Subject: Screw compressor with receiver for our workshop range

Hello,

We equip car body shops and joineries. Many still run piston compressors that cannot keep up with a full day of sanding and spraying. We would like our own rotary screw compressor, mounted complete with its air receiver and ready to connect. We expect to sell 400 a year. Parts and labour should stay below 3,800 euros each, or we cannot match the importers.

It must deliver at least 1,250 l/min of free air into existing 10 bar networks, all day, while demand rises and falls every few minutes. Blast guns also take bursts: 800 litres of free air on top of the steady delivery, with the pressure falling by no more than 2 bar.

The rooms are dusty, at 5 to 40 °C. Power is 380 V, three phases, 50 Hz, behind 32 A fuses, and arrives in a cable of four 6 mm² cores, 13 mm thick. The air line ends in a G3/4 male thread.

The machine has to pass an 800 mm doorway. In place it may be 2,300 mm long and 1,800 mm high, because many customers have shelving above. It comes off the truck on a hoist, so please keep it under 550 kg without oil and let it be lifted from above. There is an aisle of 1.2 m along each side, and routine service has to be done from there.

People work close by, so we want less than 80 dB(A) at 1 m. The operator should read the pressure, start, stop and isolate the machine from one place at its front. With the machine opened for service, nobody may be able to reach a turning part through a guard; ISO 13857 applies.

Could you send us a proposal?

Kind regards,
Purchasing, workshop equipment

The designer's answer:

**Air, store and current**

1. **An 11 kW motor.** I aim for 1,400 l/min, to keep 1,250 in hand. Without losses or cooling, 10 bar takes 3.5 × 101 kPa × 0.0233 m³/s × 0.98 = 8.1 kW, so 11 kW requires 74% efficiency, or 66% at 1,250 l/min. The air end has yet to show either; between the two, a smaller motor pulley trades delivery for power; below 66%, the air end must be improved. The machine draws 23 A. Star-delta starting cuts the starting current to a third, to spare the 32 A fuses.
2. **A 500 l receiver.** At constant temperature the burst needs 800 l / 2 bar = 400 l. At 500 l, a 2 bar drop gives 1,000 l.

**500 litres through an 800 mm doorway**

3. **The receiver lies down and carries the machine.** It is 610 in diameter and 1,880 long; the cabinet is 680 wide and 1,080 deep.
   - Side by side they are 1,290 wide, and end to end 2,960 long. Both are too much.
   - An upright receiver of 750 beside the cabinet would fit, at 1,830 long. It cannot carry the cabinet, so both need a floor frame, and it loses on cost.
4. **The shell is the chassis.** It is 5 mm P355. At the 11 bar of its safety valve it bears 1.1 × 300 / 5 = 66 MPa. That is the plain shell; the welds of feet and saddles, which also carry the machine, must be calculated before release. Four feet and two folded saddles are welded on. The saddles carry the cabinet's base and have four 32 mm holes for hooks under a spreader.

**More speed than the motor has**

5. **Two V-belts.** The rotors sweep 0.4 l a turn. Coupled directly at 2,930 rpm they would deliver about 970 l/min, taking 83% of the swept volume. Direct drive therefore needs rotors of 0.58 l a turn, and gears need an oil-tight case. Pulleys of 180 and 125 give 4,220 rpm with a standard motor. The belts share a pull of 35.8 N·m / 0.09 m = 398 N. The motor stands on a slide with 45 mm of travel for fitting and tensioning.
6. **Rollers for radial load, ball pairs for thrust.** Four male lobes mesh with five female ones, 63 apart. A matched angular-contact pair holds each rotor both ways. Its seat is 1 mm wider than the bearing, so that the rollers alone take the radial load. Ground spacers set the 0.05 mm end gap. A disc spring presses the outer rings home.

**Idling without stopping, oiling without a pump**

7. **A closing intake.** Restarting the motor at every change of demand would overheat it, so it runs on while the intake shuts. A 223 N spring closes the valve and air on a 40 mm piston opens it. The poppet slides freely on its stem, so reverse flow also shuts it.
8. **Sump pressure moves the oil.** The minimum pressure valve lifts at 177 N / 452 mm² = 3.9 bar, which keeps oil flowing even into an empty network. The mixture enters the sump off-centre and swirls; a spin-on separator catches most of the remaining oil.

**Ten kilowatts out of a quiet box**

9. **The cooler lies under the lid.** In a side wall it would block service and blow at the aisle. An estimated 1,500 m³/h carries off 10 kW with a rise of 10,000 / (0.42 × 1.15 × 1,005) = 21 K. Air enters through a filter mat outside the rear panel, which slides out upward.
10. **Foam that also seals.** The doors' 35 mm foam is squeezed to 25 mm against the frame.

**Hands, keys and live wires**

11. **One door on each side.** A single leaf needs 0.99 m of aisle, and leaves filters or belts open across the whole side. Two leaves would double hinges, locks and interlocks.
12. **A second guard inside.** Opening a door cuts the contactors, but the belts run down. A screwed cover with 6 mm slots stays over them, blank across the motor shaft's whole travel. The rotor's shaft ends 20 mm behind its inner face, the least that 8 mm slots would allow; 6 mm slots ask for only 10. In the guard's back, the motor shaft's opening reaches 45 + 27 = 72 mm from the shaft's axis at the end of the motor's travel. The face of a motor with feet alone covers 45 and would let a finger in. This one has a flange as well, 160 mm across, which travels with it and covers 80.
13. **One fascia.** Gauge, controller and isolator sit together, about 1.47 m up. The switchgear stands behind them in a steel box that the front panel closes.

**Making 400 sets a year**

- **Frame, panels, saddles, subframe:** S235 and DC01 (DX51D for shroud, guard case and mounting plate), laser cut or turret punched, then folded. This saves press tools, and asks for relieved corners. Only the receiver's heads are drawn, and its data plate is dished to match.
- **Air end housing, flange, covers, pulleys:** sand-cast grey iron, with draft, and with stock on the machined faces. The housing's rotor bores and the flange's bearing seats are each cut in one set-up with the dowel holes that align the two castings.
- **Rotors:** C45, turned, milled and ground.
- **Intake body:** sand-cast A356. Cap and poppet are machined from 6061.
- **Sump:** P355 pipe and plate, with the ends bevelled for full welds.
- **Manifold:** a drilled 6061 block, which replaces many pipes. Its valve parts are turned brass.
- **Cooler:** aluminium, brazed in one heat. Steel strips spread the screw load on its softened flanges.
- **Controller shells and keys:** moulded ABS, with draft and 2.5 mm shell walls.
- **Pipes, foam, films, flat seals, springs:** bent, cut and coiled.

**Bought:** motor, fan, belts, taper bushes, bearings, other seals, filters, hoses, valves, gauge, switchgear, locks, rubber mounts, edge strip, fasteners.

**Order of assembly**

1. Weld, water-test and coat the receiver.
2. Bolt on base, mounts and subframe.
3. Build the air end aside and set its end gaps.
4. Fit slide, motor and air end with its intake; then guard case, pulleys, belts and cover.
5. Add sump, manifold, discharge pipe and air filter.
6. Hang cooler and fan in the cage, lower it on, then connect hoses and fit the spin-on filters.
7. Fit the electrical box, the covers of its live clamps, front panel, doors, rear panel and lid.
8. Fill with oil, check the direction of rotation, test.

**Check against the brief**

- 1,250 l/min: to be tested. Expected 1,400, from 1,690 swept.
- 10 bar, all day, with changing demand: to be tested.
- Burst: missed if it is fast, otherwise to be tested. The receiver gives 1,000 l for 2 bar at constant temperature, but only about 1,000 / 1.4 = 714 l in a fast burst, whose air cools, and the compressor may be idling when it starts. The buyer must say how long bursts last; fast ones need a receiver of at least 800 × 1.4 / 2 = 560 l.
- Dusty rooms, 5 to 40 °C: to be tested, with a cold start at 5. The oil is estimated at 60 K over the room, so 100 °C against a trip at 110.
- Supply: met when running, 23 A; the gland takes the 13 mm cable. Starting on 32 A fuses is to be tested.
- Air line: met, G3/4 female.
- Doorway: met, 680 mm.
- Length: met, 2,077 mm with the outlet lever open.
- Height: met, 1,584 mm over the lid's screws, before levelling. The warm air leaves upward, so cooling under a shelf at 1,800 is to be tested; a metre of free height is better. If the oil gets too hot there, the lid needs a hood that turns the air away from the intake.
- 550 kg: estimated at 524 without oil, to be weighed. The lift is to be tested.
- Aisles: met for the doors, 0.99 m. Reach for routine service is to be tested.
- 80 dB(A): to be tested.
- Controls in one place: met.
- Guarding: met. ISO 13857 asks for 10 mm behind slots of up to 6 mm, 20 behind 8 and 80 behind 10. The belt cover's 6 mm slots have 20 mm. The cooling fan's guard has slots of up to 5.8 mm, 13 mm from the blades, and the motor's cowl has 7 mm slots 24 mm from its fan; slots of 9 mm would miss at both. A ring in the cowl's outlet leaves 7 mm slots there too, 39 mm from the fan. The gap at the rim of the motor's flange is 6 mm wide, and the pulley turns 26 mm behind the guard's back.
- 3,800 euros: not costed; parts and labour must be priced before release. The receiver as chassis, the standard motor with belts, and folded sheet serve it.

**Trade-offs I accept**

- An oil change means opening a vent plug on the cooler, and about 0.4 l stays below the sump's drain.
- The supply terminals stay live behind the front panel until the site's fuses are drawn. They and the isolator's incoming clamps lie under insulating covers that only a screwdriver releases.
- The isolator doubles as the emergency switch.
- Some cables pass close to metal edges, so their ties must sit where drawn. A chafed cable can shock or burn, so push-on edge strip goes on every free sheet edge within 20 mm of a cable before the cable is laid. Only the electrical box's rim stays bare, as it must meet its seal; there the loom has a spiral wrap. The strip is cut from the coil and isn't drawn.

design.py (build123d, millimetres) builds the pieces and their assembly, and ends with product, the parts list, where each made piece names the folder of its shop programs. Its other words: bodies: what moves as one, the first standing still; joins: how the copies of a body hold; joints: a tree, each at 0 in the pose drawn; stops: copies that meet at the end of a range; loops: pins that close a linkage; couples: gears, screws, belts and cables; followers: pushed along until they touch; springs: their two ends; order: each copy with the way it comes from, and how far; show: about six seconds of the product at work; along: threaded on before the wire is fixed; yearly: how many are made in a year; spec: the ratings, loads, sizes and flows of such a product; drives: what moves each axis; tools: tool points with their payload; harnesses: wires and cables with their ends, holds and runs, cut to length; fills: oil, gas, sand, potting or vacuum in a vessel, not drawn; tolerances: datums, sizes and fits that matter, by piece. Part 1 of 7:

FILE: design.py
"""Oil-injected, belt-driven rotary screw compressor, 11 kW and 10 bar, on a 500 l receiver."""
from collections import namedtuple
from math import acos, asin, atan2, copysign, cos, degrees, pi, radians, sin, sqrt, tan

from build123d import *


# x runs right, y back from the face of the front panel, z up from the floor.
X, Y, Z, ORIGIN = Vector(1, 0, 0), Vector(0, 1, 0), Vector(0, 0, 1), Vector(0, 0, 0)
SIDES = (1, -1)

# Threads: major diameter, pitch. G threads are ISO 228.
G18, G14, G38, G12, G34, G2 = (9.73, 0.907), (13.16, 1.337), (16.66, 1.337), (20.96, 1.814), (26.44, 1.814), (59.61, 2.309)
M4, M6, M8, M10, M12 = (4, 0.7), (6, 1), (8, 1.25), (10, 1.5), (12, 1.75)
M16F, M20F, M22F, M24F, M25F, M36F, UNF34 = (16, 1.5), (20, 1), (22, 1.5), (24, 1.5), (25, 1.5), (36, 1.5), (19.05, 1.588)
CLEAR = {4: 4.5, 6: 6.6, 8: 9, 10: 11, 12: 14}
CORE = {M4: 3.3, M6: 5, M8: 6.8, M10: 8.5, M24F: 22.5, M36F: 34.5, UNF34: 17.5, G18: 8.8, G14: 11.8, G38: 15.25, G12: 19.25, G34: 24.75}  # tapping drills
PORT_L = {G18: 9, G14: 13, G38: 13, G12: 15, G34: 17}  # ISO 1179
CLINCH_HOLE = {4: 5.4, 6: 8.7}
WELD_GAP = 0.2  # on the diameter of a hole that takes a welded piece
WELD_NUT_HOLE = 12.5  # DIN 929 M10
PRESS, BOND_GAP = 0.012, 0.04  # k5 journals; seats for retaining compound
KEY_FIT = 0.03  # P9 keyways
LEAD_IN = 0.8  # chamfer of seats and pistons
DRAFT, STOCK, CAST_R = tan(radians(1.2)), 3, 3  # sand castings: slope from the parting, machining allowance, fillets

# Receiver
TANK_R, TANK_Z, TANK_Y = 305, 355, 715
TANK_WALL, SHELL_L, HEAD_SKIRT, HEAD_DEPTH = 5, 1520, 25, 155  # 2:1 heads, 500 l in all
BACKING_D, BACKING_W, BACKING_T = 2 * (TANK_R - TANK_WALL) - WELD_GAP, 30, 3  # rings under the girth welds, in place of joggled rims
BOSS_D, BOSS_L, BOSS_PROUD = 76, 35, 22
BOSS_REACH = SHELL_L / 2 + HEAD_SKIRT + HEAD_DEPTH + BOSS_PROUD
SOCKET_PROUD, SOCKET_SPIGOT, SOCKET_SHOULDER = 10, 30, 5
GAUGE_TAP_Y, DRAIN_Y, INLET_Y, RELIEF_Y = 110, 530, 620, 1250
TANK_TOP = TANK_Z + TANK_R + SOCKET_PROUD
TANK_PORTS = [((0, y, TANK_TOP), Z) for y in (GAUGE_TAP_Y, INLET_Y, RELIEF_Y)] + [((0, DRAIN_Y, 2 * TANK_Z - TANK_TOP), -Z)]
DATA_W, DATA_H, DATA_T, DATA_RISE = 123, 72, 2, 222
FOOT_T, FOOT_W, FOOT_OUT, FOOT_IN, FOOT_KNEE, FOOT_SLOPES = 5, 50, 287, 231, 60, (60, 50)
FOOT_X, FOOT_YS = 261, (50, 1380)
FOOT_STOCK, FOOT_STUD_L = 1, 25
FEET = [(s * FOOT_X, y) for y in FOOT_YS for s in SIDES]
SADDLE_T, SADDLE_OUT, SADDLE_IN, SADDLE_Z, SADDLE_LIP_ANGLE = 4, 307, 187.5, 664, 24
LIFT_HOLE, LIFT_SPAN, LIFT_DROP = 32, 680, 60  # in the saddles' skirts, for four hooks under a spreader
DRAIN_X, DRAIN_Z, COCK_Y, DRAIN_D = 280, 21, 420, 12
DRAIN_PIPE = [(20, 0, 0), (DRAIN_X, 0, 0), (DRAIN_X, COCK_Y - DRAIN_Y - 12, 0)], DRAIN_D, DRAIN_D - 3, 36  # corners, diameter, bore, bend radius
STRUT_L, STRUT_W, STRUT_T, STRUT_Y, CLIP_W, CLIP_T, CLIP_REACH = 135, 40, 8, 455, 15, 2, 17  # they hold the drain pipe just behind its cock
DRAIN_ARM, CLIP_RISE = Vector(DRAIN_X, 0, DRAIN_Z - TANK_Z), (DRAIN_D + STRUT_T) / 2 + CLIP_T
STRUT_WAY = DRAIN_ARM.normalized().rotate(Axis.Y, degrees(asin(CLIP_RISE / DRAIN_ARM.length)))
CLIP_SCREW = Vector(DRAIN_ARM.dot(STRUT_WAY) - TANK_R - CLIP_REACH, 0, STRUT_T / 2)  # from the strut's root
REDUCER_H, EXTENSION_L, CHECK_VALVE_L, STAND_D, STAND_HOLE = 14, 60, 54, 27, 44
TEE_L, TEE_W, TEE_HEAD, TEE_BRANCH, TEE_BORE, TEE_THREAD_L, TEE_RELIEF = 100, 28, 36, 78, 10, 13, (18.2, 3)
OUTLET = Vector(0, TANK_Y + BOSS_REACH + REDUCER_H, TANK_Z)
VALVE_L, VALVE_STEM = 55, Vector(0, 22, 24)  # ball valves G3/4
OUTLET_STEM, COCK_STEM = OUTLET + VALVE_STEM, Vector(DRAIN_X, COCK_Y - 28, DRAIN_Z + 12)

# Cabinet
CAB_W, CAB_TOP, PANEL_T = 680, 1581, 1.5
CAB_D = 1080
MID_Y = CAB_D / 2
PANEL_Z0, PANEL_Z1, PANEL_RIM, LID_RIM = 676, 1555, 30, 22
PANEL_H, PANEL_Z = PANEL_Z1 - PANEL_Z0, (PANEL_Z0 + PANEL_Z1) / 2
FRAME_W, FRAME_D, FRAME_T, FRAME_TOP = 620, CAB_D - 2 * PANEL_T, 2, CAB_TOP - PANEL_T
BAR_L, BAR_W, BAR_T, STUD_X = 606, 60, 5, 266
BAR_YS = [MID_Y - s * (FRAME_D - BAR_W) / 2 for s in SIDES]
STUDS = [(s * STUD_X, y) for y in BAR_YS for s in SIDES]
BASE_Z, DECK_Z, BASE_T = SADDLE_Z + BAR_T, 720, 3
SCREW_X, PANEL_SCREW_Z = 230, 685.5
POST_W, POST_D, POST_H, POST_FOOT_L, POST_FOOT_T, POST_TOE, POST_PITCH = 35, 44, 852, 75, 5, 13, 240
POST_X, POST_Z = (FRAME_W - POST_W) / 2, DECK_Z + POST_FOOT_T + POST_H / 2
POSTS = [(s, e) for e in SIDES for s in SIDES]  # right or left, front or rear
POST_FEET = [(s * (FRAME_W / 2 - POST_FOOT_L + POST_TOE), MID_Y - e * (FRAME_D / 2 - POST_D + POST_TOE)) for s, e in POSTS]
RAIL_L, RAIL_W, RAIL_H, RAIL_HOLE, SIDE_RAIL_H = FRAME_W - 2 * POST_W, 30, 20, 14, 40
END_RAIL_Y = FRAME_D / 2 - 2 * FRAME_T  # from the middle, clear of the posts' bends
LID_SCREWS = [(s * SCREW_X, MID_Y - e * (END_RAIL_Y - RAIL_HOLE)) for s, e in POSTS]
LID_SCREW_L, LID_SPACER, PANEL_SLOT = 35, (14, 8.4, FRAME_TOP - FRAME_T - PANEL_Z1), 9.6  # the lid screws pin the front panel's top flange, and clamp the rear one's to spacers
LID_PLAY = 2.5  # between the lid's rim and the posts, front and rear, for the coats and the scatter of the welded cage
SLOT_L, SLOT_W, SLOT_PITCH, INTAKE_Z, INTAKE_ROWS = 90, 8, (100, 13), 975, 32
MAT_W, MAT_T, HOLDER_T, FOAM_T, FOAM_SHUT, LINING_H, LINING_T = 450, 10, 1, 35, 25, 250, 20
DOOR_X, DOOR_RIM, DOOR_GAP = FRAME_W / 2 + FOAM_SHUT + PANEL_T, 21, 2
DOOR_W = CAB_D - 2 * (PANEL_RIM + DOOR_GAP)
PIVOT_X, PIVOT_Y, BUSH_H, PIVOT_PLAY, DOOR_SWING = 326, 1037, PANEL_Z0 - BASE_Z, 2, (-0.3, 95)
PIVOTS = [(s, e, Vector(s * PIVOT_X, PIVOT_Y, PANEL_Z + e * PANEL_H / 2)) for s in SIDES for e in SIDES]  # upper, then lower
STAY_X, STAY_YS, STAY_W, STAY_T, STAY_SLOT, STAY_LUG_L, STAY_LUG_T, STAY_RISE, STAY_BUSH = 323, (837, 537), 20, 2, 8.5, 60, 6, 1.5, (8, 6.2, 4.5)  # door stays
STAY_PINS = [Vector(s * STAY_X, y, PANEL_Z0 - drop - STAY_LUG_T) for s in SIDES for y, drop in zip(STAY_YS, (STAY_RISE, 0))]  # on the base, then on the door
STAY_L = (Vector(STAY_X - PIVOT_X, STAY_YS[1] - PIVOT_Y).rotate(Axis.Z, DOOR_SWING[1]) - (STAY_X - PIVOT_X, STAY_YS[0] - PIVOT_Y)).length  # between its pins, with the door open
LOCK_Y, LOCK_SPAN, LOCK_HOLE, LOCK_FLATS, LOCK_GRIP = 75, 500, 22.5, 20.1, DOOR_X - FRAME_W / 2 + FRAME_T
LOCKS = [(Vector(s * DOOR_X, LOCK_Y, PANEL_Z + e * LOCK_SPAN / 2), X * s) for s in SIDES for e in SIDES]
SWITCH_Y, SWITCH_SPAN, SWITCH_L, SWITCH_H, SWITCH_GRIP, SWITCH_GAP = 105, 40, 54, 29, 24, 7  # door interlocks
DOOR_EARTH_Y, DOOR_EARTH_SPAN = 970, 730
FOAM_HOLE, FOAM_ROWS = 50, [(SWITCH_Y, 12), *((LOCK_Y, LOCK_SPAN / 2 + s * 20) for s in SIDES), (DOOR_EARTH_Y, DOOR_EARTH_SPAN / 2)]
FOAM_HOLES = [(0, y - MID_Y, e * z) for y, z in FOAM_ROWS for e in SIDES]
PIN_D, PIN_L, PIN_TIP, PIN_RELIEF, PIN_FLATS, PIN_HEAD, PIN_WASHER_T = 6, 21, 0.8, (6.2, 1.5), 14, 5, 1.6
FRONT_RIM, FRONT_PIVOT, FRONT_SWING = 27, Vector(-330, 12), (0, 90)  # with its screws out the front panel swings on two pins inside its left edge
FRONT_HINGES, FRONT_LUG_W, BUSH_D, EYE_T = [FRONT_PIVOT + Z * z for z in (1450, 800)], 15, 8, 6

# Fascia
FILM_T, FASCIA_X, FASCIA_Z, FASCIA_W, FASCIA_H = 0.5, 6, 1472, 552, 135
GAUGE_AT, CONTROL_AT, ISOLATOR_AT = (Vector(x, -FILM_T, 1471) for x in (-224, -80.5, 237))
GAUGE_HOLE, CONTROL_CUTOUT = 64, (163, 94)
NOTCH_W, NOTCH_REACH = 3.2, 24.1 - LOCK_HOLE / 2  # 22 hole, IEC 60947-5-1
LABEL_W, LABEL_H, WARNING_H, LABEL_X, LABEL_TOP = 104, 52, 56, 122, 1383
BEZEL_W, BEZEL_H, BEZEL_D, BEZEL_RIM, SHELL_WALL = 175, 106, 8, 0.4, 2.5
DISPLAY_W, DISPLAY_H, DISPLAY_Y, GLASS_W, GLASS_H = 94, 49, 8.5, 69, 35
KEY_W, KEY_H, MENU_KEYS, RUN_KEYS = 13, 12, [(20.5 * k, -33) for k in range(-2, 3)], [(65, 19), (65, -3)]
FACE_W, FACE_H, FACE_T, FACE_LAP = 154.5, 90, 0.3, 1
KEY_TRAVEL, KEY_PROUD, PLUNGER_D, PLUNGER_Z, WINDOW_GAP = 1, 1.6, 3.5, 1.8, 0.3  # pressed home, a key still stands above the film
LAMPS, LAMP_WINDOW = [(-59, 3 + 12.5 * k) for k in (-1, 0, 1)], 2.4
BOARD_W, BOARD_H, BOARD_T, BOARD_TOP, COVER_DEPTH = 144, 82, 1.6, -0.5, 25
BOARD_SCREWS, CASE_SCREWS = [*((s * 66, e * 35) for s, e in POSTS), (0, -21.5), (0, 37)], [(s * 78.2, e * 28) for s, e in POSTS]
PLUG_Y, PLUG_PITCH, PLUGS, DISPLAY_PINS_Y = -24, 5.08, {"J1": (-30, 8), "J2": (26, 6)}, 30.5  # middle and poles of each plug
MOULD_DRAFT, RIB_DRAFT, ROOT_R, SCREW_BOSS, SCREW_PILOT, SCREW_PASS, SCREW_NICHE = 1, 0.6, 0.7, 5.6, 2.3, 3.2, 7

# Electrical box
BOX_Z0, BOX_Z1, BOX_BACK, BOX_D, BOX_SEAL_W, BOX_SEAL_T = 1000, 1544, 152, 147, 9, 5
BOX_GAP, BOX_SEAM = 1.5, 0.2  # to each post, taken up by shims; in the closed corners
BOX_W, BOX_H, BOX_Z = RAIL_L - 2 * BOX_GAP, BOX_Z1 - BOX_Z0, (BOX_Z0 + BOX_Z1) / 2
BOX_SCREWS = [(s, Vector(s * RAIL_L / 2, PANEL_T + 30, POST_Z + k * POST_PITCH)) for s in SIDES for k in (-0.5, 1.5)]
PLATE_W, PLATE_H, PLATE_T, PLATE_Z, STANDOFF_D, STANDOFF_L = 500, 460, 2, 1280, 8.7, 12
PLATE_Y = BOX_BACK - STANDOFF_L - PLATE_T
PLATE_SCREWS = [(s * 160, PLATE_Z + e * 215) for s, e in POSTS]
FRONT_STAY_PINS = [Vector(x, y, BOX_Z0 + PANEL_T - STANDOFF_L + rise) for x, y, rise in ((-170, PANEL_T + STAY_X - FRAME_W / 2, STAY_RISE), (-70, 30, 0))]  # on the front panel, then under the box
FRONT_STAY = FRONT_STAY_PINS[1] - FRONT_STAY_PINS[0] + Z * STAY_RISE
FRONT_STAY_L = ((FRONT_STAY_PINS[0] - FRONT_PIVOT).rotate(Axis.Z, -FRONT_SWING[1]) + FRONT_PIVOT - FRONT_STAY_PINS[1]).length
DIN_L, DIN_H, DIN_X, DIN_ZS, DIN_SCREW_XS = 440, 7.5, 20, (1330, 1140), (-195, 195)
DIN_SCREWS = [(DIN_X + x, z) for z in DIN_ZS for x in DIN_SCREW_XS]
DUCT_W, DUCT_H, DUCT_WALL, DUCT_BEAD, DUCT_SLOT, DUCT_PITCH, DUCT_ZS = 40, 60, 1.5, 0.6, 8, 20, (1425, 1235)
RISER_X, RISER_Z, RISER_L = DIN_X - (DIN_L + DUCT_W) / 2 - 3, sum(DUCT_ZS) / 2, DUCT_ZS[0] - DUCT_ZS[1] + DUCT_W
DUCT_INSET, DUCT_LS = 30, (DIN_L - 3 * DUCT_PITCH, DIN_L)  # the upper duct ends short of the isolator
DUCT_XS = [DIN_X - (DIN_L - length) / 2 for length in DUCT_LS]
DUCT_SCREWS = [(x + s * (length / 2 - DUCT_INSET), z) for x, z, length in zip(DUCT_XS, DUCT_ZS, DUCT_LS) for s in SIDES] + [(RISER_X, RISER_Z + s * (RISER_L / 2 - DUCT_INSET)) for s in SIDES]
DEVICES = {  # width, height, depth, marks of the upper and the lower terminals
    "Fuse holder": (53, 80, 64, "1 3 5", "2 4 6"), "Phase monitor": (22.5, 90, 72, "11 12 14", "L1 L2 L3"), "Fan breaker": (45, 90, 80, "1 3 5", "2 4 6"),
    "Fan contactor": (45, 58, 62, "1 3 5 A1", "2 4 6 A2"), "Overload relay": (45, 76, 84, "1 3 5 96", "2 4 6 95"), "Contactor": (45, 80, 84, "1 3 5 21 A1", "2 4 6 22 A2"),
    "Safety relay": (22.5, 90, 72, "A1 S11 S12 13", "A2 S21 S22 14"), "Transformer": (90, 90, 84, "P1 P2 24 0 PE", ""), "End clamp": (9.5, 44, 35, "", ""),
    **{name: (width, 48, 46, "in", "out") for name, width in (("Terminal", 5.2), ("Power terminal", 10), ("Earth terminal", 10))},
}
DEVICE_SHOULDER, SCREW_DEPTH = 0.75, 14
DEVICE_GAP, DEVICE_ROWS = 0.2, [  # rail, left end, what stands between two end clamps
    (1, -197, ["Fuse holder", "Safety relay", "Phase monitor", "Fan breaker", "Fan contactor", "Overload relay", *["Contactor"] * 3]),
    (2, -183, ["Transformer"]), (2, -61, [*["Terminal"] * 12, "Earth terminal", *["Terminal"] * 3]),
    (2, 130, ["Earth terminal", *["Power terminal"] * 3, "Earth terminal", *["Terminal"] * 4]),
]
ISOLATOR_W, ISOLATOR_H, ISOLATOR_D, ISOLATOR_PITCH, ISOLATOR_SPAN, SHAFT_SQUARE = 50, 68, 70, 15, 32, 6
CATCH, CATCH_PLAY, COVER_WALL = 0.6, 0.2, 1.5  # snap-on covers of live clamps: reach of their beads, room at the tips
SHROUD_CATCH = (4 - ISOLATOR_H / 2, 10 - ISOLATOR_H / 2), (ISOLATOR_D - 12, ISOLATOR_D - 10)
ISOLATOR_BASE = Vector(ISOLATOR_AT.X, PLATE_Y, ISOLATOR_AT.Z)
ISOLATOR_SCREWS = [(ISOLATOR_AT.X, ISOLATOR_AT.Z + s * ISOLATOR_SPAN / 2) for s in SIDES]
PLATE_FIXINGS = DIN_SCREWS + DUCT_SCREWS + ISOLATOR_SCREWS
GLAND_Y, SIGNAL_Y, POWER_GLAND_XS, SIGNAL_GLAND_XS = 90, 110, (170, 110), (-110, -55, -15, 20, 55, 230, -230)
BOX_GLANDS = {"Power": [Vector(x, GLAND_Y, BOX_Z0) for x in POWER_GLAND_XS], "Signal": [Vector(x, SIGNAL_Y, BOX_Z0) for x in SIGNAL_GLAND_XS]}
POWER_CABLE_D, SIGNAL_CABLE_D, LOOM_D, TIE_MOUNT_H = 13, 6, 13, 5
SUPPLY_X, SUPPLY_Z = POWER_GLAND_XS[0], 694
CONDUIT, CONDUIT_D, CONDUIT_BORE, CONDUIT_RUN, CONDUIT_RISE, CONDUIT_SLOT = Vector(SUPPLY_X, CAB_D - 12, SUPPLY_Z), 25, 22, 858, 70, 48
CONDUIT_PIPE = [ORIGIN, -Y * CONDUIT_RUN, Vector(0, -CONDUIT_RUN - CONDUIT_RISE, CONDUIT_RISE)], CONDUIT_D, CONDUIT_BORE, 75
POWER_GLANDS = [(at, -Z, PANEL_T) for at in BOX_GLANDS["Power"]] + [(Vector(SUPPLY_X, CAB_D - PANEL_T, SUPPLY_Z), Y, BASE_T)]

# Subframe and belt drive
MOUNT_H, MOUNTS = 40, [(s * 240, y) for y in (305, 975) for s in SIDES]
DECK_RIB_L, DECK_RIB_H, DECK_RIB_T, CABLE_NOTCH = FRAME_W - 3 * BASE_T, 44, 3, (40, DECK_Z - BASE_T - SUPPLY_Z + CONDUIT_D / 2)
DECK_RIBS = [Vector(0, y - s * 16, DECK_Z - BASE_T) for (_, y), s in zip(MOUNTS[::2], SIDES)]  # beside each pair of mounts
SUB_W, SUB_D, SUB_Y, SUB_T, SUB_RIM = 580, 750, 640, 5, 35
SUB_Z = DECK_Z + MOUNT_H + SUB_T
AIR_END_H = 80
AIR_END = Vector(50, 470, SUB_Z + AIR_END_H)  # the male rotor's axis at the discharge face
BELT_L, BELT_X, MOTOR_PULLEY_D, ROTOR_PULLEY_D, PULLEY_W = 1232, 250, 180, 125, 35
GROOVE_W, GROOVE_RIM, GROOVE_DEPTH, GROOVE_PITCH, GROOVE_ANGLE = 11, 2.75, 13.75, 15, 38  # SPA, ISO 4183
BUSH_2012, BUSH_1610 = (69.85, 31.8, 66.7, (11.11, 1.814)), (57.15, 25.4, 54, (9.53, 1.588))  # big end, length, screw circle, screw thread
PULLEY_WEB, HUB_CHAMFER, GROOVE_ZS = 13, 1.5, [(s * GROOVE_PITCH - PULLEY_W) / 2 for s in SIDES]
BELT_SPAN = BELT_L / 4 - pi * (MOTOR_PULLEY_D + ROTOR_PULLEY_D) / 8
BELT_CENTRES = BELT_SPAN + sqrt(BELT_SPAN**2 - (MOTOR_PULLEY_D - ROTOR_PULLEY_D) ** 2 / 8)
SLIDE_T, SLIDE_FRONT, SLIDE_BACK, SLIDE_TRAVEL = 12, 205, 104, (-20, 25)
MOTOR_H, MOTOR_SHAFT_D, MOTOR_SHAFT_L, MOTOR_FOOT_T, MOTOR_RPM = 132, 38, 80, 18, 2930  # IEC 132M
BELT_RISE = SLIDE_T + MOTOR_H - AIR_END_H
MOTOR = Vector(200, AIR_END.Y + sqrt(BELT_CENTRES**2 - BELT_RISE**2), AIR_END.Z + BELT_RISE)  # the shaft's shoulder
MOTOR_FEET = [(x, s * 108) for x in (-89, -267) for s in SIDES]  # IEC 132M feet, 216 x 178
SLIDE_SCREWS = [(-34, -160), *((-317, s * 100) for s in SIDES)]  # one in front of the motor, open from above; two at its free end, behind the left door
SLIDE = Vector(MOTOR.X, MOTOR.Y, SUB_Z)
JACK_X, JACK_H, JACK_L, JACK_LUG_T, JACK_GAP = -36, 25, 100, 12, 52  # the screw's head stands behind the guard's end, at the right door
JACK_NUT = SLIDE + (JACK_X, SLIDE_BACK - JACK_LUG_T - 4, JACK_H)
JACK_LUG = JACK_NUT + Y * (JACK_GAP + 2 * JACK_LUG_T)
GUARD, GUARD_L, GUARD_H, GUARD_LIP, GUARD_GAP = Vector(206, 650, SUB_Z), 628, 255, 30, 5  # GUARD: the middle of its back's lower edge
GUARD_D, GUARD_SCREW_Y, GUARD_SLOTS_Z, GUARD_SLOTS, GUARD_SLOT_W = SUB_W / 2 - GUARD.X, 270, 140, (15, 6), 6
GUARD_REACH, KEY_RISE = 20, 3  # nothing that turns lies nearer to a slot, and ISO 13857 asks for 10 at a slot of 6; the motor's key above its shaft
GUARD_FLOOR_SCREWS, GUARD_ROOF_SCREWS, GUARD_SKIRT_SCREWS = ([Vector(x, s * GUARD_SCREW_Y, z) for s in SIDES]
                                                             for x, z in ((GUARD_D / 2, 0), (GUARD_D - GUARD_LIP / 2, GUARD_H), (GUARD_D, 12 - SUB_RIM)))

# Earth studs
EARTH_X, SITE_EARTH_X, EARTH_COLLAR, EARTH_STUD_L, RING_T, RAIL_STUD_Z = 255, 130, 12, 24, 0.8, FRAME_TOP - SIDE_RAIL_H + 12
EARTH_STUDS = [  # what carries it, place, way, thickness of the ring under its washer
    ("Electrical box-1", Vector(EARTH_X, BOX_BACK - PANEL_T, 1030), -Y, RING_T), ("Front panel-1", Vector(-235, PANEL_T, 1060), Y, RING_T),
    ("Electrical box-1", Vector(EARTH_X, BOX_BACK, 1030), Y, RING_T), ("Base-1", Vector(EARTH_X, 230, DECK_Z), Z, RING_T), ("Base-1", Vector(SITE_EARTH_X, CAB_D - PANEL_T, SUPPLY_Z), Y, 0),
    *((f"{host}-{k}", Vector(s * x, y, z), X * -s, RING_T) for host, x, y, z in (
        ("Side rail", RAIL_L / 2, DOOR_EARTH_Y - 60, RAIL_STUD_Z), ("Door", DOOR_X - PANEL_T, DOOR_EARTH_Y, PANEL_Z + DOOR_EARTH_SPAN / 2 + 14)) for k, s in enumerate(SIDES, 1)),
    ("Electrical box-1", Vector(-245, BOX_BACK, 1470), Y, RING_T), ("Side rail-2", Vector(-RAIL_L / 2, 230, RAIL_STUD_Z), X, RING_T),
    ("Side rail-2", Vector(-RAIL_L / 2, 330, RAIL_STUD_Z), X, RING_T), ("Lid-1", Vector(-120, 205, FRAME_TOP), -Z, RING_T),
    ("Post-4", Vector(-RAIL_L / 2, 1046, 1140), X, RING_T), ("Rear panel-1", Vector(-230, CAB_D - PANEL_T, 1226), -Y, RING_T),
    ("Base-1", Vector(150, 230, DECK_Z), Z, RING_T), ("Subframe-1", Vector(150, 300, SUB_Z), Z, RING_T),
    ("Electrical box-1", Vector(-160, 70, BOX_Z0 + PANEL_T), Z, RING_T),
]

# Air end, about AIR_END
CENTRES, MALE_LOBES, FEMALE_LOBES, ROTOR_L, WRAP = 63, 4, 5, 125, 300  # 0.4 l a turn at 4220 rpm: 1690 l/min swept, 1400 delivered
MALE_PITCH_R = CENTRES * MALE_LOBES / (MALE_LOBES + FEMALE_LOBES)
FEMALE_PITCH_R = CENTRES - MALE_PITCH_R
ADDENDUM, DEDENDUM, TRAILING_FLANK = 14.5, 1.5, 15  # of the rack that generates both rotors; the steep flank leaves a blow-hole of 9 mm2
LOBE_GAP, TIP_GAP, END_GAP, INLET_GAP = 0.02, 0.06, 0.05, 0.3  # LOBE_GAP comes off each rotor all round, so the mesh has twice that
FEMALE = Vector(0, -CENTRES, 0)
MALE_BEARING, FEMALE_BEARING = (25, 52, 15), (20, 47, 14)  # NU205 and 7205; NU204 and 7204
ROTOR_LINES = [(ORIGIN, 2 * (MALE_PITCH_R + ADDENDUM), MALE_BEARING), (FEMALE, 2 * (FEMALE_PITCH_R + DEDENDUM), FEMALE_BEARING)]
NECK, RACE, NECK_GAP = 7, 8, 0.3  # on the diameter: shoulders of shaft and housing, oil-sealed gap at the discharge end
# At the discharge end a matched pair of angular-contact bearings, face to face, holds each rotor both ways. The locknut clamps the inner rings
# and a ground spacer, which is picked to set END_GAP, on the shaft's shoulder. Under the cover each rotor has its own disc spring, which presses
# the outer rings and their shim onto the flange's shoulder through a thrust ring: with 1.1 kN at least, if the stack is 0.36 short.
SHIM_T, THRUST_RELIEF = 0.5, 1  # the seat is this much wider round the pair, so the rollers alone take the radial load
DISC_SPRINGS, DISC_SPRING_T, DISC_SPRING_FREE, DISC_SPRING_H = [(50, 25.4), (45, 22.4)], 1.25, 2.85, 1.9  # DIN 2093 C: 1.4 and 1.7 kN at this height
THRUST_RING_PLAY, THRUST_RING_LIP, SPRING_PLAY = 0.2, 1, 0.4  # the lip centres the spring
RING_PLAY, SPIGOT_PLAY = 0.1, (0.05, 0.4)  # of the seal cover: to the outer rings; in the male seat, which centres it, and in the female one
INLET_SEAT, OUTLET_SEAT, HOUSING_L, FLANGE_L, FLANGE_T, GASKET_T, GASKET_SHUT = 135, -12, 154, 61, 16, 0.5, 0.4
SLEEVE_D, SLEEVE_END, DRIVE_D, DRIVE_END, NUT_THREAD_L = 30, 180, 24, 220, 10
THREAD_RELIEF, WHEEL_RELIEF, CIRCLIP_GROOVE, CIRCLIP_T = (2.4, 3), (0.5, 2), (19, 1.3), 1.2  # reliefs: off the diameter, width; DIN 471 20
ROTOR_KEY, ROTOR_KEY_AT = (8, 7, 32), Vector(DRIVE_END - 20, 0, DRIVE_D / 2 - 4)  # keyed shaft 24, DIN 6885
COVER_T, COVER_BACK, COVER_RECESS, SEAL_D, SEAL_W, SEAL_END, SEAL_STOP = 12, 14, 8, 42, 7, 172, 3
BODY_R, FLANGE_R, COVER_R, CORD_R, GALLERY_R = 52, 76, 56, 55.5, 49  # about the male axis
TWIN_STEP = (ROTOR_LINES[0][1] - ROTOR_LINES[1][1]) / 2  # each radius is this much less about the female axis
GALLERIES, GALLERY_D, OIL_GROOVE = [(GALLERY_R, 0), (TWIN_STEP - GALLERY_R - CENTRES, 0)], 5, 2  # to the bearings, and back from them
JET_L, JET_BORE, JET_SUNK = 6, 1, 1
CORD_GROOVE = (3.4, 1.9)  # width and depth, for a cord of 2.5
AIR_END_FOOT_T, AIR_END_FOOT_W, AIR_END_FOOT_YS, AIR_END_TOE, RIDGE_R = 14, 28, (90, -147), 15, 9  # the ridges carry the galleries
AIR_END_FOOT_XS = (AIR_END_FOOT_W / 2 - 1, HOUSING_L - AIR_END_FOOT_W / 2 + 1)
AIR_END_FEET = [(x, y) for x in AIR_END_FOOT_XS for y in AIR_END_FOOT_YS]
INLET_PAD, INLET_PAD_W, INLET_SCREWS = Vector(106, -CENTRES / 2, 68), 90, [(35 * s, 35 * e) for s, e in POSTS]
OIL_X = 66  # here each flute has just been cut off from the inlet
DISCHARGE, INJECTION, SCAVENGE_IN, LIFTING_EYE = Vector(-22, -156, -38), Vector(OIL_X, 75, 0), Vector(OIL_X, -132, 0), Vector(AIR_END_FOOT_XS[0], -CENTRES / 2, 70)
# The lobes uncover the port at a volume ratio of about 4; the tongue between its wings covers the suction side's room in the mesh.
DISCHARGE_PORT = [(-29, -3), (-36.5, -25), (-44, 3), (-55, -22), (-45, -31), (-16, -25)]
DISCHARGE_PORT_R, DISCHARGE_PORT_DEPTH, THROAT, THROAT_D = 3.2, 7, Vector(0, -36, -31), 18
PROBE, PROBE_L, PROBE_BOSS = Vector(-46, -124, DISCHARGE.Z), 28, 22  # its tip stands in the air and oil as they leave the rotors


def around(r, male_angles, female_angles):
    """Places (y, z) on the air end's outline of this radius."""
    return [(y + (r - step) * cos(radians(a)), (r - step) * sin(radians(a))) for y, step, angles in ((0, 0, male_angles), (-CENTRES, TWIN_STEP, female_angles)) for a in angles]


FLANGE_SCREWS, DOWELS = around(66, (-90, -30, 30, 90), (90, 135, 182, 280)), around(66, (-60,), (158,))
COVER_SCREWS = around(47, (-115, -38, 38, 115), (148, 212))

# Intake valve and air filter, heights above the air end's pad
INTAKE = AIR_END + INLET_PAD
INTAKE_FLANGE_T, INTAKE_SEAT, INTAKE_PORT_Z, INTAKE_FLOOR, INTAKE_H, INTAKE_STROKE = 12, 24, 49, 80, 141, 12
INTAKE_D, INTAKE_ROOM, INTAKE_THROAT, INTAKE_BORE, SPIGOT_D, SPIGOT_BORE, SPIGOT_L = 68, 56, 38, 40, 50, 36, 62
INTAKE_VENT, INTAKE_GROOVE = Vector(0, -40, INTAKE_PORT_Z), (61, 69, 2.3)  # O-ring 62 x 3
STEM_D, STEM_PLAY, STEM_END, STEM_RELIEF, GUIDE_D, GUIDE_L = 10, 0.04, 9, (4.4, 2), 12, 12
POPPET_D, POPPET_T, POPPET_PILOT, POPPET_LIP, POPPET_HUB, POPPET_TAIL = 44, 5, 30, (33, 3.5), (18, 20), 8
FLAP_D, FLAP_BORE, FLAP_T, FLAP_GROOVE, LARGE_WASHER_T, BLEED_R = 34, 15, 1, 1.1, 1.6, 12
SEAL_GRIP = 0.97  # a flat valve seal's bore, as a share of its pilot
BLEED_D, VENT_BORE = 2.5, 2  # what two bleed holes admit at idle leaves through the vent at about 2 bar, which keeps the oil moving
PISTON_Z, PISTON_T, PISTON_D, PISTON_HUB, PISTON_GROOVE = 120, 10, INTAKE_BORE - 0.15, 27, (36, 3.4)  # O-ring 36 x 2.5
CAP_W, CAP_T, CAP_R, CAP_GROOVE, CAP_SCREWS = 62, 12, 7, (43, 50, 1.9), [(24 * s, 24 * e) for s, e in POSTS]  # O-ring 44 x 2.5
AIR_FILTER, ELEMENT_H, ELEMENT_BORE = Vector(0, 120, 134), 120, 80

# Sump and manifold
SUMP = Vector(-160, 450, SUB_Z)
SUMP_D, SUMP_WALL, SUMP_H, SUMP_FOOT_T, SUMP_TOP_T, SUMP_PLATE = 220, 8, 345, 20, 22, 230
# Both ends of the shell are bevelled at 45 degrees and welded through. A step on the top sets the closing seam's root gap, its pilot backs the root,
# and its ledge takes the capping fillet.
SUMP_BORE, ROOT_FACE, ROOT_GAP, SUMP_TOP_PILOT, SUMP_LEDGE = SUMP_D - 2 * SUMP_WALL, 1, 3, 3, 7
SUMP_BEVEL, SUMP_ROOT_D = SUMP_WALL - ROOT_FACE, SUMP_BORE + 2 * ROOT_FACE
SUMP_TOP_D, SUMP_TOP_H, SUMP_PILOT_D = SUMP_D + 2 * SUMP_LEDGE, SUMP_TOP_T + ROOT_GAP + SUMP_TOP_PILOT, SUMP_BORE - 0.6
SUMP_FEET = [(98 * s, 98 * e) for s, e in POSTS]
# Cooler, filter and hoses stay full at rest. The 2.7 l in the sump stand at the middle of the sight glass, 60 above the dip tube's mouth;
# with the cooler vented for an oil change, all 6 l stand below the filler.
SUMP_SOCKETS, SUMP_SPIGOT, SUMP_SPIGOT_L, SUMP_SOCKET_PROUD = [(42, -Y), (102, -X), (230, -X)], 34, SUMP_WALL + 1, 14  # drain, sight glass, filler
SUMP_PORTS = [(SUMP + Z * z + way * (SUMP_D / 2 + SUMP_SOCKET_PROUD), way) for z, way in SUMP_SOCKETS]
OIL_DRAIN = SUMP_PORTS[0][0]
OIL_DRAIN_STEM = OIL_DRAIN + VALVE_STEM.rotate(Axis.Z, 180)
SUMP_INLET, SUMP_INLET_D, SUMP_INLET_L = Vector(55, -130, 270), 36, 80
BAFFLE_Z, BAFFLE_T, DIP_D, DIP_WALL, DIP_L, DIP_SOCKET = 325, 3, 18, 2, SUMP_H - 15, 8
SUMP_RELIEF = Vector(-92, 0, 0)
MANIFOLD = SUMP + Z * (SUMP_FOOT_T + SUMP_H + ROOT_GAP + SUMP_TOP_T)
MANIFOLD_W, MANIFOLD_D, MANIFOLD_H = 150, 220, 70
SEPARATOR, OIL_FILTER, MPV, THERMOSTAT = Vector(-33, -55, 0), Vector(-33, 55, 0), Vector(42, -55, 0), Vector(42, 55, 0)
RISER_R = 22  # from a spin-on's axis to the hole that feeds it
AIR_RISER = SEPARATOR + Y * RISER_R
MANIFOLD_SCREWS = [(25, 88), (25, -88), (55, 0), (-55, 0)]
MPV_SEAT, MPV_STROKE, MPV_BORE, MPV_PISTON_L, MPV_SPRING_L, MPV_THREAD_L, DISC_H, DISC_SEAL_T = 28, 6, 24, 38, 42, 12, 6, 2
MPV_PISTON_Z = MPV_SEAT + DISC_H
MPV_CAP_D, MPV_CAP_WALL, MPV_FLATS, MPV_VENT, MPV_NECK = 34, 5, 41, 2, (33, 2.6)  # O-ring 33 x 2 in the thread's relief
MPV_RING_SEAT, MPV_LEAD_L, MPV_LEAD_ANGLE = M36F[0] + 0.25, 1.1, 30  # the lead-in opens the seat's mouth wider than the cap's O-ring
MPV_NOSE, MPV_RING_Z, MPV_GROOVE = (16, 20), 30, (20, 3.4)  # O-ring 20 x 2.5
DISC_D, DISC_PILOT, DISC_STEM, PISTON_PLAY, SPRING_ROOM, WAY_D = 30, 10, (8, 24), 0.08, 20, 14
DISC_SEAL_D, DISC_RIM, DISC_NIP = 28, 1.4, 0.3  # the rim confines the seal, and a washer nips it by 15%
DISC_SHOULDER, DISC_STUD_L = DISC_SEAL_T - DISC_NIP, LARGE_WASHER_T + STEM_END
SLEEVE_BORE, SLEEVE_Z, SLEEVE_L, SLEEVE_WEB, SLEEVE_WEB_T, SLEEVE_STROKE, SLEEVE_SPRING_Z, WAX_SEAT = 24, 29, 23, 11, 3, 10, 6, 8.1
SLEEVE_TRAVEL = SLEEVE_STROKE + 3  # room for the wax to swell on, up to the trip at 110 C
AIR_GALLERY_Z, BYPASS_Z, COOLER_PORT_Z = 15, 24, 46
AIR_OUT, OIL_BACK = Vector(MANIFOLD_W / 2, MPV.Y, 42), Vector(MANIFOLD_W / 2, OIL_FILTER.Y - RISER_R, COOLER_PORT_Z)
OIL_HOT, OIL_OUT = Vector(THERMOSTAT.X, MANIFOLD_D / 2, COOLER_PORT_Z), Vector(OIL_FILTER.X, MANIFOLD_D / 2, BYPASS_Z)
CONTROL_TAP, SCAVENGE_TAP = (Vector(SEPARATOR.X, -MANIFOLD_D / 2, z) for z in (AIR_GALLERY_Z, 49))
AIR_PLUG, BYPASS_PLUG = Vector(-MANIFOLD_W / 2, MPV.Y, AIR_GALLERY_Z), Vector(MANIFOLD_W / 2, THERMOSTAT.Y, BYPASS_Z)
NIPPLE_IN, NIPPLE_OUT, STANDPIPE_Z, STANDPIPE_D, STANDPIPE_WALL, STANDPIPE_L, STANDPIPE_SEAT = 15, 18, 30, 14, 1, 120, 14.05
PIPE_D, PIPE_LOOP, PIPE_STOP, PIPE_END = 22, -140, 22, SUMP + SUMP_INLET - AIR_END - DISCHARGE
DISCHARGE_PIPE = [-Y * PIPE_STOP, Y * PIPE_LOOP, (PIPE_END.X, PIPE_LOOP, PIPE_END.Z), PIPE_END - Y * PIPE_STOP], PIPE_D, PIPE_D - 4, 55

# Springs: wire, outside, active coils, free and fitted length
INTAKE_SPRING = (3.5, 36, 4, 60, PISTON_Z - INTAKE_FLOOR)  # 223 N shut the poppet against 143 N of vacuum and 30 N of friction; 3.1 bar on the piston open it fully
VALVE_SPRING = (2.5, 19, 9, 60, MPV_SPRING_L)  # 177 N: the disc lifts at 3.9 bar and is fully open at 5.2
THERMOSTAT_SPRING = (1.6, 19, 6, 50, SLEEVE_Z + SLEEVE_WEB - SLEEVE_SPRING_Z)  # 34 N push the wax element's pin home

# Cooler and fan: they take 10 kW from oil that is about 60 K over the room
CORE_W, CORE_T, HEADER_W, HEADER_H, HEADER_WALL, PLUG_T, SIDE_T = 400, 60, 40, 80, 8, 6, 3  # between the slots a header bears 47 MPa at 10 bar
TUBE_T, FIN_H, FIN_T, FIN_PITCH, AIR_TUBES, OIL_TUBES = 4, 9, 0.2, 2, 8, 24
TUBE_L, TUBE_WALL, INSERT_PITCH, INSERT_WALLS, BRAZE_GAP = CORE_W + 2 * (HEADER_WALL + 2), 0.5, 1.5, 38, 0.1
AIR_FIN, TUBE_INSERT = (CORE_W // FIN_PITCH, FIN_PITCH, FIN_H, CORE_T), (INSERT_WALLS, INSERT_PITCH, TUBE_T - 2 * TUBE_WALL, TUBE_L)  # walls, pitch, height, length
ROW = TUBE_T + FIN_H
AIR_L, OIL_L = AIR_TUBES * ROW + FIN_H, OIL_TUBES * ROW + FIN_H
CORE_L, FIN_ROWS = AIR_L + TUBE_T + OIL_L, AIR_TUBES + OIL_TUBES + 2
SIDE_PROUD = 2 * SIDE_T  # the side channels bend clear of the headers
COOLER = Vector(0, 775, FRAME_TOP - RAIL_H - SIDE_PROUD - HEADER_H / 2)
CORE_Y0, HEADER_X = COOLER.Y - CORE_L / 2, (CORE_W + HEADER_W) / 2
AIR_Y, OIL_Y = CORE_Y0 + AIR_L / 2, CORE_Y0 + CORE_L - OIL_L / 2
TUBE_YS = [CORE_Y0 + (k + 1) * ROW - TUBE_T / 2 for k in range(FIN_ROWS - 1) if k != AIR_TUBES]
PORT_INSET, PORT_PROUD, PORT_SPIGOT = 25, 15, 26
HEADER_PLUGS = [Vector(s * HEADER_X, y - e * (length - PLUG_T) / 2, COOLER.Z) for y, length in ((AIR_Y, AIR_L), (OIL_Y, OIL_L)) for s in SIDES for e in SIDES]
COOLER_PORTS = [Vector(s * HEADER_X, y - s * (length / 2 - PORT_INSET), COOLER.Z - HEADER_H / 2 - PORT_PROUD)
                for y, length in ((AIR_Y, AIR_L), (OIL_Y, OIL_L)) for s in SIDES]  # air in, air out, oil out, oil in
HANGER_Y, SHROUD_SCREW_X = CORE_L / 2 + RAIL_W - RAIL_HOLE, 150
COOLER_SCREWS, SHROUD_SCREWS = ([(s * x, COOLER.Y - e * HANGER_Y) for s, e in POSTS] for x in (SCREW_X, SHROUD_SCREW_X))
SIDE_L, STRIP_W, STRIP_T, STRIP_Z = CORE_W + 2 * HEADER_W + 10, 18, 5, FRAME_TOP - RAIL_H - SIDE_T  # at 6 N m the cooler's screws press 20 MPa into flanges that bear 40
COOLER_VENT = X * HEADER_W / 2  # opened, it lets the cooler drain into the sump
EXHAUST_W, EXHAUST_H, EXHAUST_L = 24, RAIL_H + SIDE_PROUD + 2, 2 * (HANGER_Y + RAIL_HOLE - 2 * FRAME_T)
SHROUD_H, FAN_D, FAN_SCREW_R, FAN_LUG_T, FAN_RPM = 100, 350, 215, 3, 1400
FAN = COOLER - Z * (HEADER_H / 2 + SHROUD_H)
FAN_SCREWS = [(s * FAN_SCREW_R / sqrt(2), e * FAN_SCREW_R / sqrt(2)) for s, e in POSTS]

# Hoses: first port and its way, corners, second port and its way
HOSE_D, HOSE_BORE, HOSE_START, HOSE_BEND = 20, 12, 36, 70
HOSES = {  # they leave room to lift off the air filter's cover
    "Air hose": ((MANIFOLD + AIR_OUT, X, 100), [(HEADER_X, 410, 1326)], (COOLER_PORTS[0], -Z, 133)),
    "Delivery hose": ((COOLER_PORTS[1], -Z, 170), [], (Vector(0, INLET_Y, TANK_TOP + EXTENSION_L + CHECK_VALVE_L), Z, 470)),
    "Hot oil hose": ((MANIFOLD + OIL_HOT, Y, 160), [], (COOLER_PORTS[3], -Z, 205)),
    "Cool oil hose": ((MANIFOLD + OIL_BACK, X, 135), [(50, 700, 1235)], (COOLER_PORTS[2], -Z, 200)),
    "Injection hose": ((MANIFOLD + OIL_OUT + Y * CHECK_VALVE_L, Y, 167), [(-170, 645, AIR_END.Z)], (AIR_END + INJECTION, Y, 145)),
}
HOSE_PORTS = [(at, way) for first, _, second in HOSES.values() for at, way, _ in (first, second)]
SOLENOID = INTAKE + Z * (INTAKE_H + CAP_T)
SOLENOID_PORTS = [(SOLENOID + Z * 18 + way * 15, way) for way in (-X, -Y, X)]  # supply, vent, exhaust
TUBE_FITTINGS = {  # height, bore, and each copy's port with its way
    "Push-in fitting": (20, 4, [(Vector(-TEE_W / 2, GAUGE_TAP_Y, TANK_TOP + TEE_BRANCH), -X)]),
    "Tube coupling": (20, 4, [*SOLENOID_PORTS[:2], (MANIFOLD + CONTROL_TAP, -Y), (MANIFOLD + SCAVENGE_TAP, -Y)]),
    "Vent orifice": (20, VENT_BORE, [(INTAKE + INTAKE_VENT, -Y)]),
    "Scavenge check": (36, 3, [(AIR_END + SCAVENGE_IN, -Y)]),
}

# Cable ties: slots in the belt guard's roof, which lies in the cooling air, and adhesive mounts
GUARD_TIES = [Vector(37, -60 - 110 * k, GUARD_H) for k in range(3)]
TIE_Z, TIE_PITCH = BOX_Z0 + 16, 130
TIE_MOUNTS = [  # row, what carries it, place, the way it faces, the way of the cable
    *((row, "Electrical box-1", Vector(x, BOX_BACK, TIE_Z + k * TIE_PITCH), Y, -Z)
      for row, x, count in (("solenoid", SIGNAL_GLAND_XS[3], 2), ("fan down", SIGNAL_GLAND_XS[4], 4)) for k in reversed(range(count))),
    *((row, "Electrical box-1", Vector(s * BOX_W / 2, SWITCH_Y, TIE_Z), X * s, -Z) for row, s in (("right door", 1), ("left door", -1))),
    ("feed", "Electrical box-1", Vector(BOX_W / 2 - PANEL_T, 50, 1280), -X, Z),
    ("gauge", "Electrical box-1", Vector(PANEL_T - BOX_W / 2, 30, 1135), X, Z),
    ("box loom", "Electrical box-1", Vector(PANEL_T - BOX_W / 2, 45, 1380), X, -Z), ("panel loom", "Front panel-1", Vector(-180, PANEL_T, 1370), Y, Z),
    ("temperature", "Subframe-1", Vector(-75, 290, SUB_Z), Z, -Y), ("motor", "Electrical box-1", Vector(180, BOX_BACK, TIE_Z), Y, -Z),
    *(("fan shroud", "Fan shroud-1", Vector(x, CORE_Y0, FAN.Z + z), -Y, along) for x, z, along in ((0, 20, Z), (100, 60, X))),
    *(("fan across", "Electrical box-1", Vector(x, BOX_BACK, 1490), Y, -X) for x in (200, 120)),
    *(("fan rail", "Side rail-1", Vector(RAIL_L / 2, 380 - 70 * k, FRAME_TOP - SIDE_RAIL_H + 13), -X, -Y) for k in range(3)),
]
MOTOR_LEAD, FAN_LEAD, SOLENOID_LEAD = Vector(-130, -88, 140), Vector(0, -53, -70), Vector(0, 30, 70)
PROBE_H, SENSOR_H, PUSH_IN_DEPTH, GAUGE_DEPTH, GAUGE_ELBOW = 24, 58, 15, 34, Vector(0, -24, -50)
FERRULE_L, RING_L, PLUG_DEPTH, CORNER_CUT = 5, 11, 22, 3  # CORNER_CUT: what a square bend saves of a wire's length
POWER_DEPTH, CONTROL_DEPTH = 42, 18  # of the two looms in the ducts


# Features that the pieces share

def seat(at, way=Z, across=None):
    """The place whose z axis points along way, and whose x axis along across."""
    way = Vector(way)
    return Location(Plane(origin=at, z_dir=way, x_dir=across or (Y if abs(way.X) > 0.5 else X - way * way.X)))


def rod(d, at, way, length, mode=Mode.ADD):
    """A cylinder from a point, or from each of a list of points."""
    with Locations(*[seat(p, way) for p in (at if isinstance(at, list) else [at])]):
        Cylinder(d / 2, length, align=(Align.CENTER, Align.CENTER, Align.MIN), mode=mode)


def drill(d, at, way, depth):
    rod(d, at, way, depth, Mode.SUBTRACT)


def block(xs, ys, zs, mode=Mode.ADD):
    """A box between pairs of coordinates; a single number is a width about zero."""
    spans = [sorted(v) if isinstance(v, tuple) else (-v / 2, v / 2) for v in (xs, ys, zs)]
    with Locations(tuple((a + b) / 2 for a, b in spans)):
        Box(*(b - a for a, b in spans), mode=mode)


def pad(w, h, r, z0, z1, at=((0, 0),), mode=Mode.ADD, plane=Plane.XY, taper=0):
    """Rounded rectangles, extruded from z0 to z1."""
    with BuildSketch(plane.offset(z0)) as outline:
        with Locations(*at):
            RectangleRounded(w, h, r)
    extrude(outline.sketch, z1 - z0, taper=taper, mode=mode)


def hexagon(flats, z0, z1, mode=Mode.ADD, plane=Plane.XY):
    with BuildSketch(plane.offset(z0)) as outline:
        RegularPolygon(flats / 2, 6, major_radius=False)
    extrude(outline.sketch, z1 - z0, mode=mode)


def turned(profile, at=ORIGIN, way=Z, mode=Mode.ADD, rounded=()):
    """A profile of (radius, height), revolved about an axis; the corners with the numbers in rounded get a casting's radius."""
    with BuildSketch(Plane(seat(at, way) * Plane.XZ.location)) as half:
        Polygon(*profile, align=None)
        for k in rounded:
            fillet(half.vertices().sort_by_distance(profile[k])[0], CAST_R)
    revolve(half.sketch, Axis(at, way), mode=mode)


def stepped(start, *steps, bore=0):
    """The profile of a stepped round: each step is (diameter, height at which it ends)."""
    profile = [(bore / 2, start)]
    for d, end in steps:
        profile += [(d / 2, start), (d / 2, end)]
        start = end
    return profile + [(bore / 2, start)]

def lead_in(size, *circles, way=Z):
    """Chamfers the round edges at these (diameter, height along way)."""
    chamfer([edge for edge in edges().filter_by(GeomType.CIRCLE)
             if any(abs(2 * edge.radius - d) + abs(edge.arc_center.dot(way) - height) < 0.001 for d, height in circles)], size)


Holes = namedtuple("Holes", "places way steps pointed")


def holes(at, way, *steps, pointed=False):
    """Like holes at a point or a list of points; each step is (diameter or thread, depth from the mouth)."""
    return Holes([Vector(p) for p in (at if isinstance(at, list) else [at])], way, steps, pointed)


def tapped(at, way, thread, depth, *steps, pointed=True):
    """Holes that begin with a thread, under which the tapping drill runs on."""
    return holes(at, way, (thread, depth), (CORE[thread], depth + round(1.5 * thread[1] + 1.2)), *steps, pointed=pointed)


def port(at, way, thread, *steps):
    return tapped(at, way, thread, PORT_L[thread], *steps)


def drilled(table):
    """Cuts the holes of a table."""
    for places, way, steps, pointed in table.values():
        profile = stepped(0, *((size[0] if isinstance(size, tuple) else size, depth) for size, depth in steps))
        r, depth = profile[-2]
        with Locations(*[seat(p, way) for p in places]):
            add(round_part([*profile[:-1], (0, depth + 0.6 * r * pointed)]), mode=Mode.SUBTRACT)


def ring_groove(inside, outside, depth):
    turned(stepped(0, (outside, depth), bore=inside), mode=Mode.SUBTRACT)


def faced(at, way):
    """Machines off all that lies beyond a plane."""
    split(bisect_by=Plane(seat(at, way)), keep=Keep.BOTTOM)


def cast_bar(xs, ys, zs, r=0, turn=0, mode=Mode.ADD):
    """A box whose sides have draft both ways from the parting, y = 0; r rounds its upright corners, turn swings it about z."""
    with BuildPart() as bar:
        for plane, (low, high), how in ((Plane.XY, xs, Mode.ADD), (Plane.ZY, zs, Mode.INTERSECT)):
            with BuildSketch(plane) as outline:
                Polygon(*[(side - s * DRAFT * abs(y), y) for side, s in ((high, 1), (low, -1)) for y in (ys[0], 0, ys[1])[::s]], align=None)
                if r and how == Mode.ADD:
                    fillet([corner for corner in outline.vertices() if abs(corner.Y) > 1], r)
            extrude(amount=max(map(abs, xs + zs)) + 1, both=True, mode=how)
    add(bar.part, rotation=(0, 0, turn), mode=mode)


def cast_boss(d, at, way, length):
    """A round boss with draft and stock on its face, from that face back into the casting."""
    turned([(0, -STOCK), (d / 2, -STOCK), (d / 2 + 2 * DRAFT * length, length), (0, length)], at, way)


def blend(r=CAST_R):
    """Fillets the seam that the last feature has made."""
    fillet(edges(Select.NEW), r)


def folded(line, t, plane, length, r=None):
    """Bent sheet, centred on the plane: line is one face of it, the metal lies to its left, r is the inside radius."""
    r, face = r or t, [Vector(p) for p in line]
    ways = [(b - a).normalized() for a, b in zip(face, face[1:])]
    lefts = [Z.cross(w) for w in (ways[0], *ways, ways[-1])]
    back = [p + (a + b) * (t / (1 + a.dot(b))) for p, a, b in zip(face, lefts, lefts[1:])]
    with BuildSketch(plane) as section:
        Polygon(*face, *back[::-1], align=None)
        for k in range(1, len(face) - 1):
            inner, outer = (back[k], face[k]) if ways[k - 1].cross(ways[k]).Z > 0 else (face[k], back[k])
            for corner, radius in ((inner, r), (outer, r + t)):
                fillet(section.vertices().sort_by_distance(corner)[0], radius)
    extrude(section.sketch, length / 2, both=True)


def tray(w, h, depth, t, place=Location(), r=None):
    """A sheet with four flanges toward +z and relieved corners; its outside lies on z = 0."""
    relief = 2 * ((r or t) + t)
    for span, length, plane in ((w, h, Plane.XZ), (h, w, Plane.YZ)):
        folded([(-span / 2, depth), (-span / 2, 0), (span / 2, 0), (span / 2, depth)], t, Plane(place * plane.location), length - relief, r)


def bent_tube(points, d, bore, radius):
    with BuildLine() as path:
        FilletPolyline(*points, radius=radius)
    with BuildSketch(Plane(seat(points[0], (Vector(points[1]) - Vector(points[0])).normalized()))) as ring:
        Circle(d / 2)
        Circle(bore / 2, mode=Mode.SUBTRACT)
    sweep(ring.sketch, path.wire())


def tangent_outline(circles, plane=Plane.XY):
    """Circles along the x axis, as (place, radius) from right to left, and their common tangents."""
    leans = [degrees(acos((r1 - r0) / (x0 - x1))) for (x0, r0), (x1, r1) in zip(circles, circles[1:])]
    angles = [-leans[0], *leans, *(360 - lean for lean in leans[::-1])]
    with BuildSketch(plane) as outline:
        with BuildLine():
            arcs = [CenterArc((x, 0), r, start, end - start) for (x, r), start, end in zip(circles + circles[-2:0:-1], angles, angles[1:])]
            for before, after in zip(arcs, arcs[1:] + arcs):
                Line(before @ 1, after @ 0)
        make_face()
    return outline.sketch


def air_end_outline(r, plane=Plane.XY):
    return tangent_outline([(0, r), (FEMALE.Y, r - TWIN_STEP)], plane)


def twin(*sections):
    """A body round both rotors, through outlines at these (radius, x)."""
    loft([air_end_outline(r, Plane.YZ.offset(x)).face() for r, x in sections], ruled=True)


def tie_slots(places, t):
    """Pairs of slots; a cable tie goes round the bar between them."""
    pad(5, 12, 2, places[0].Z - t, places[0].Z, [(x + s * 7.5, y) for x, y, _ in places for s in SIDES], Mode.SUBTRACT)


def vent_slots(plane, rows, columns=4, keep=lambda at: True, width=SLOT_W):
    with BuildSketch(plane) as slots:
        with Locations(*[place for place in GridLocations(*SLOT_PITCH, columns, rows).local_locations if keep(place.position)]):
            SlotOverall(SLOT_L, width)
    extrude(slots.sketch, 2 * PANEL_T, both=True, mode=Mode.SUBTRACT)
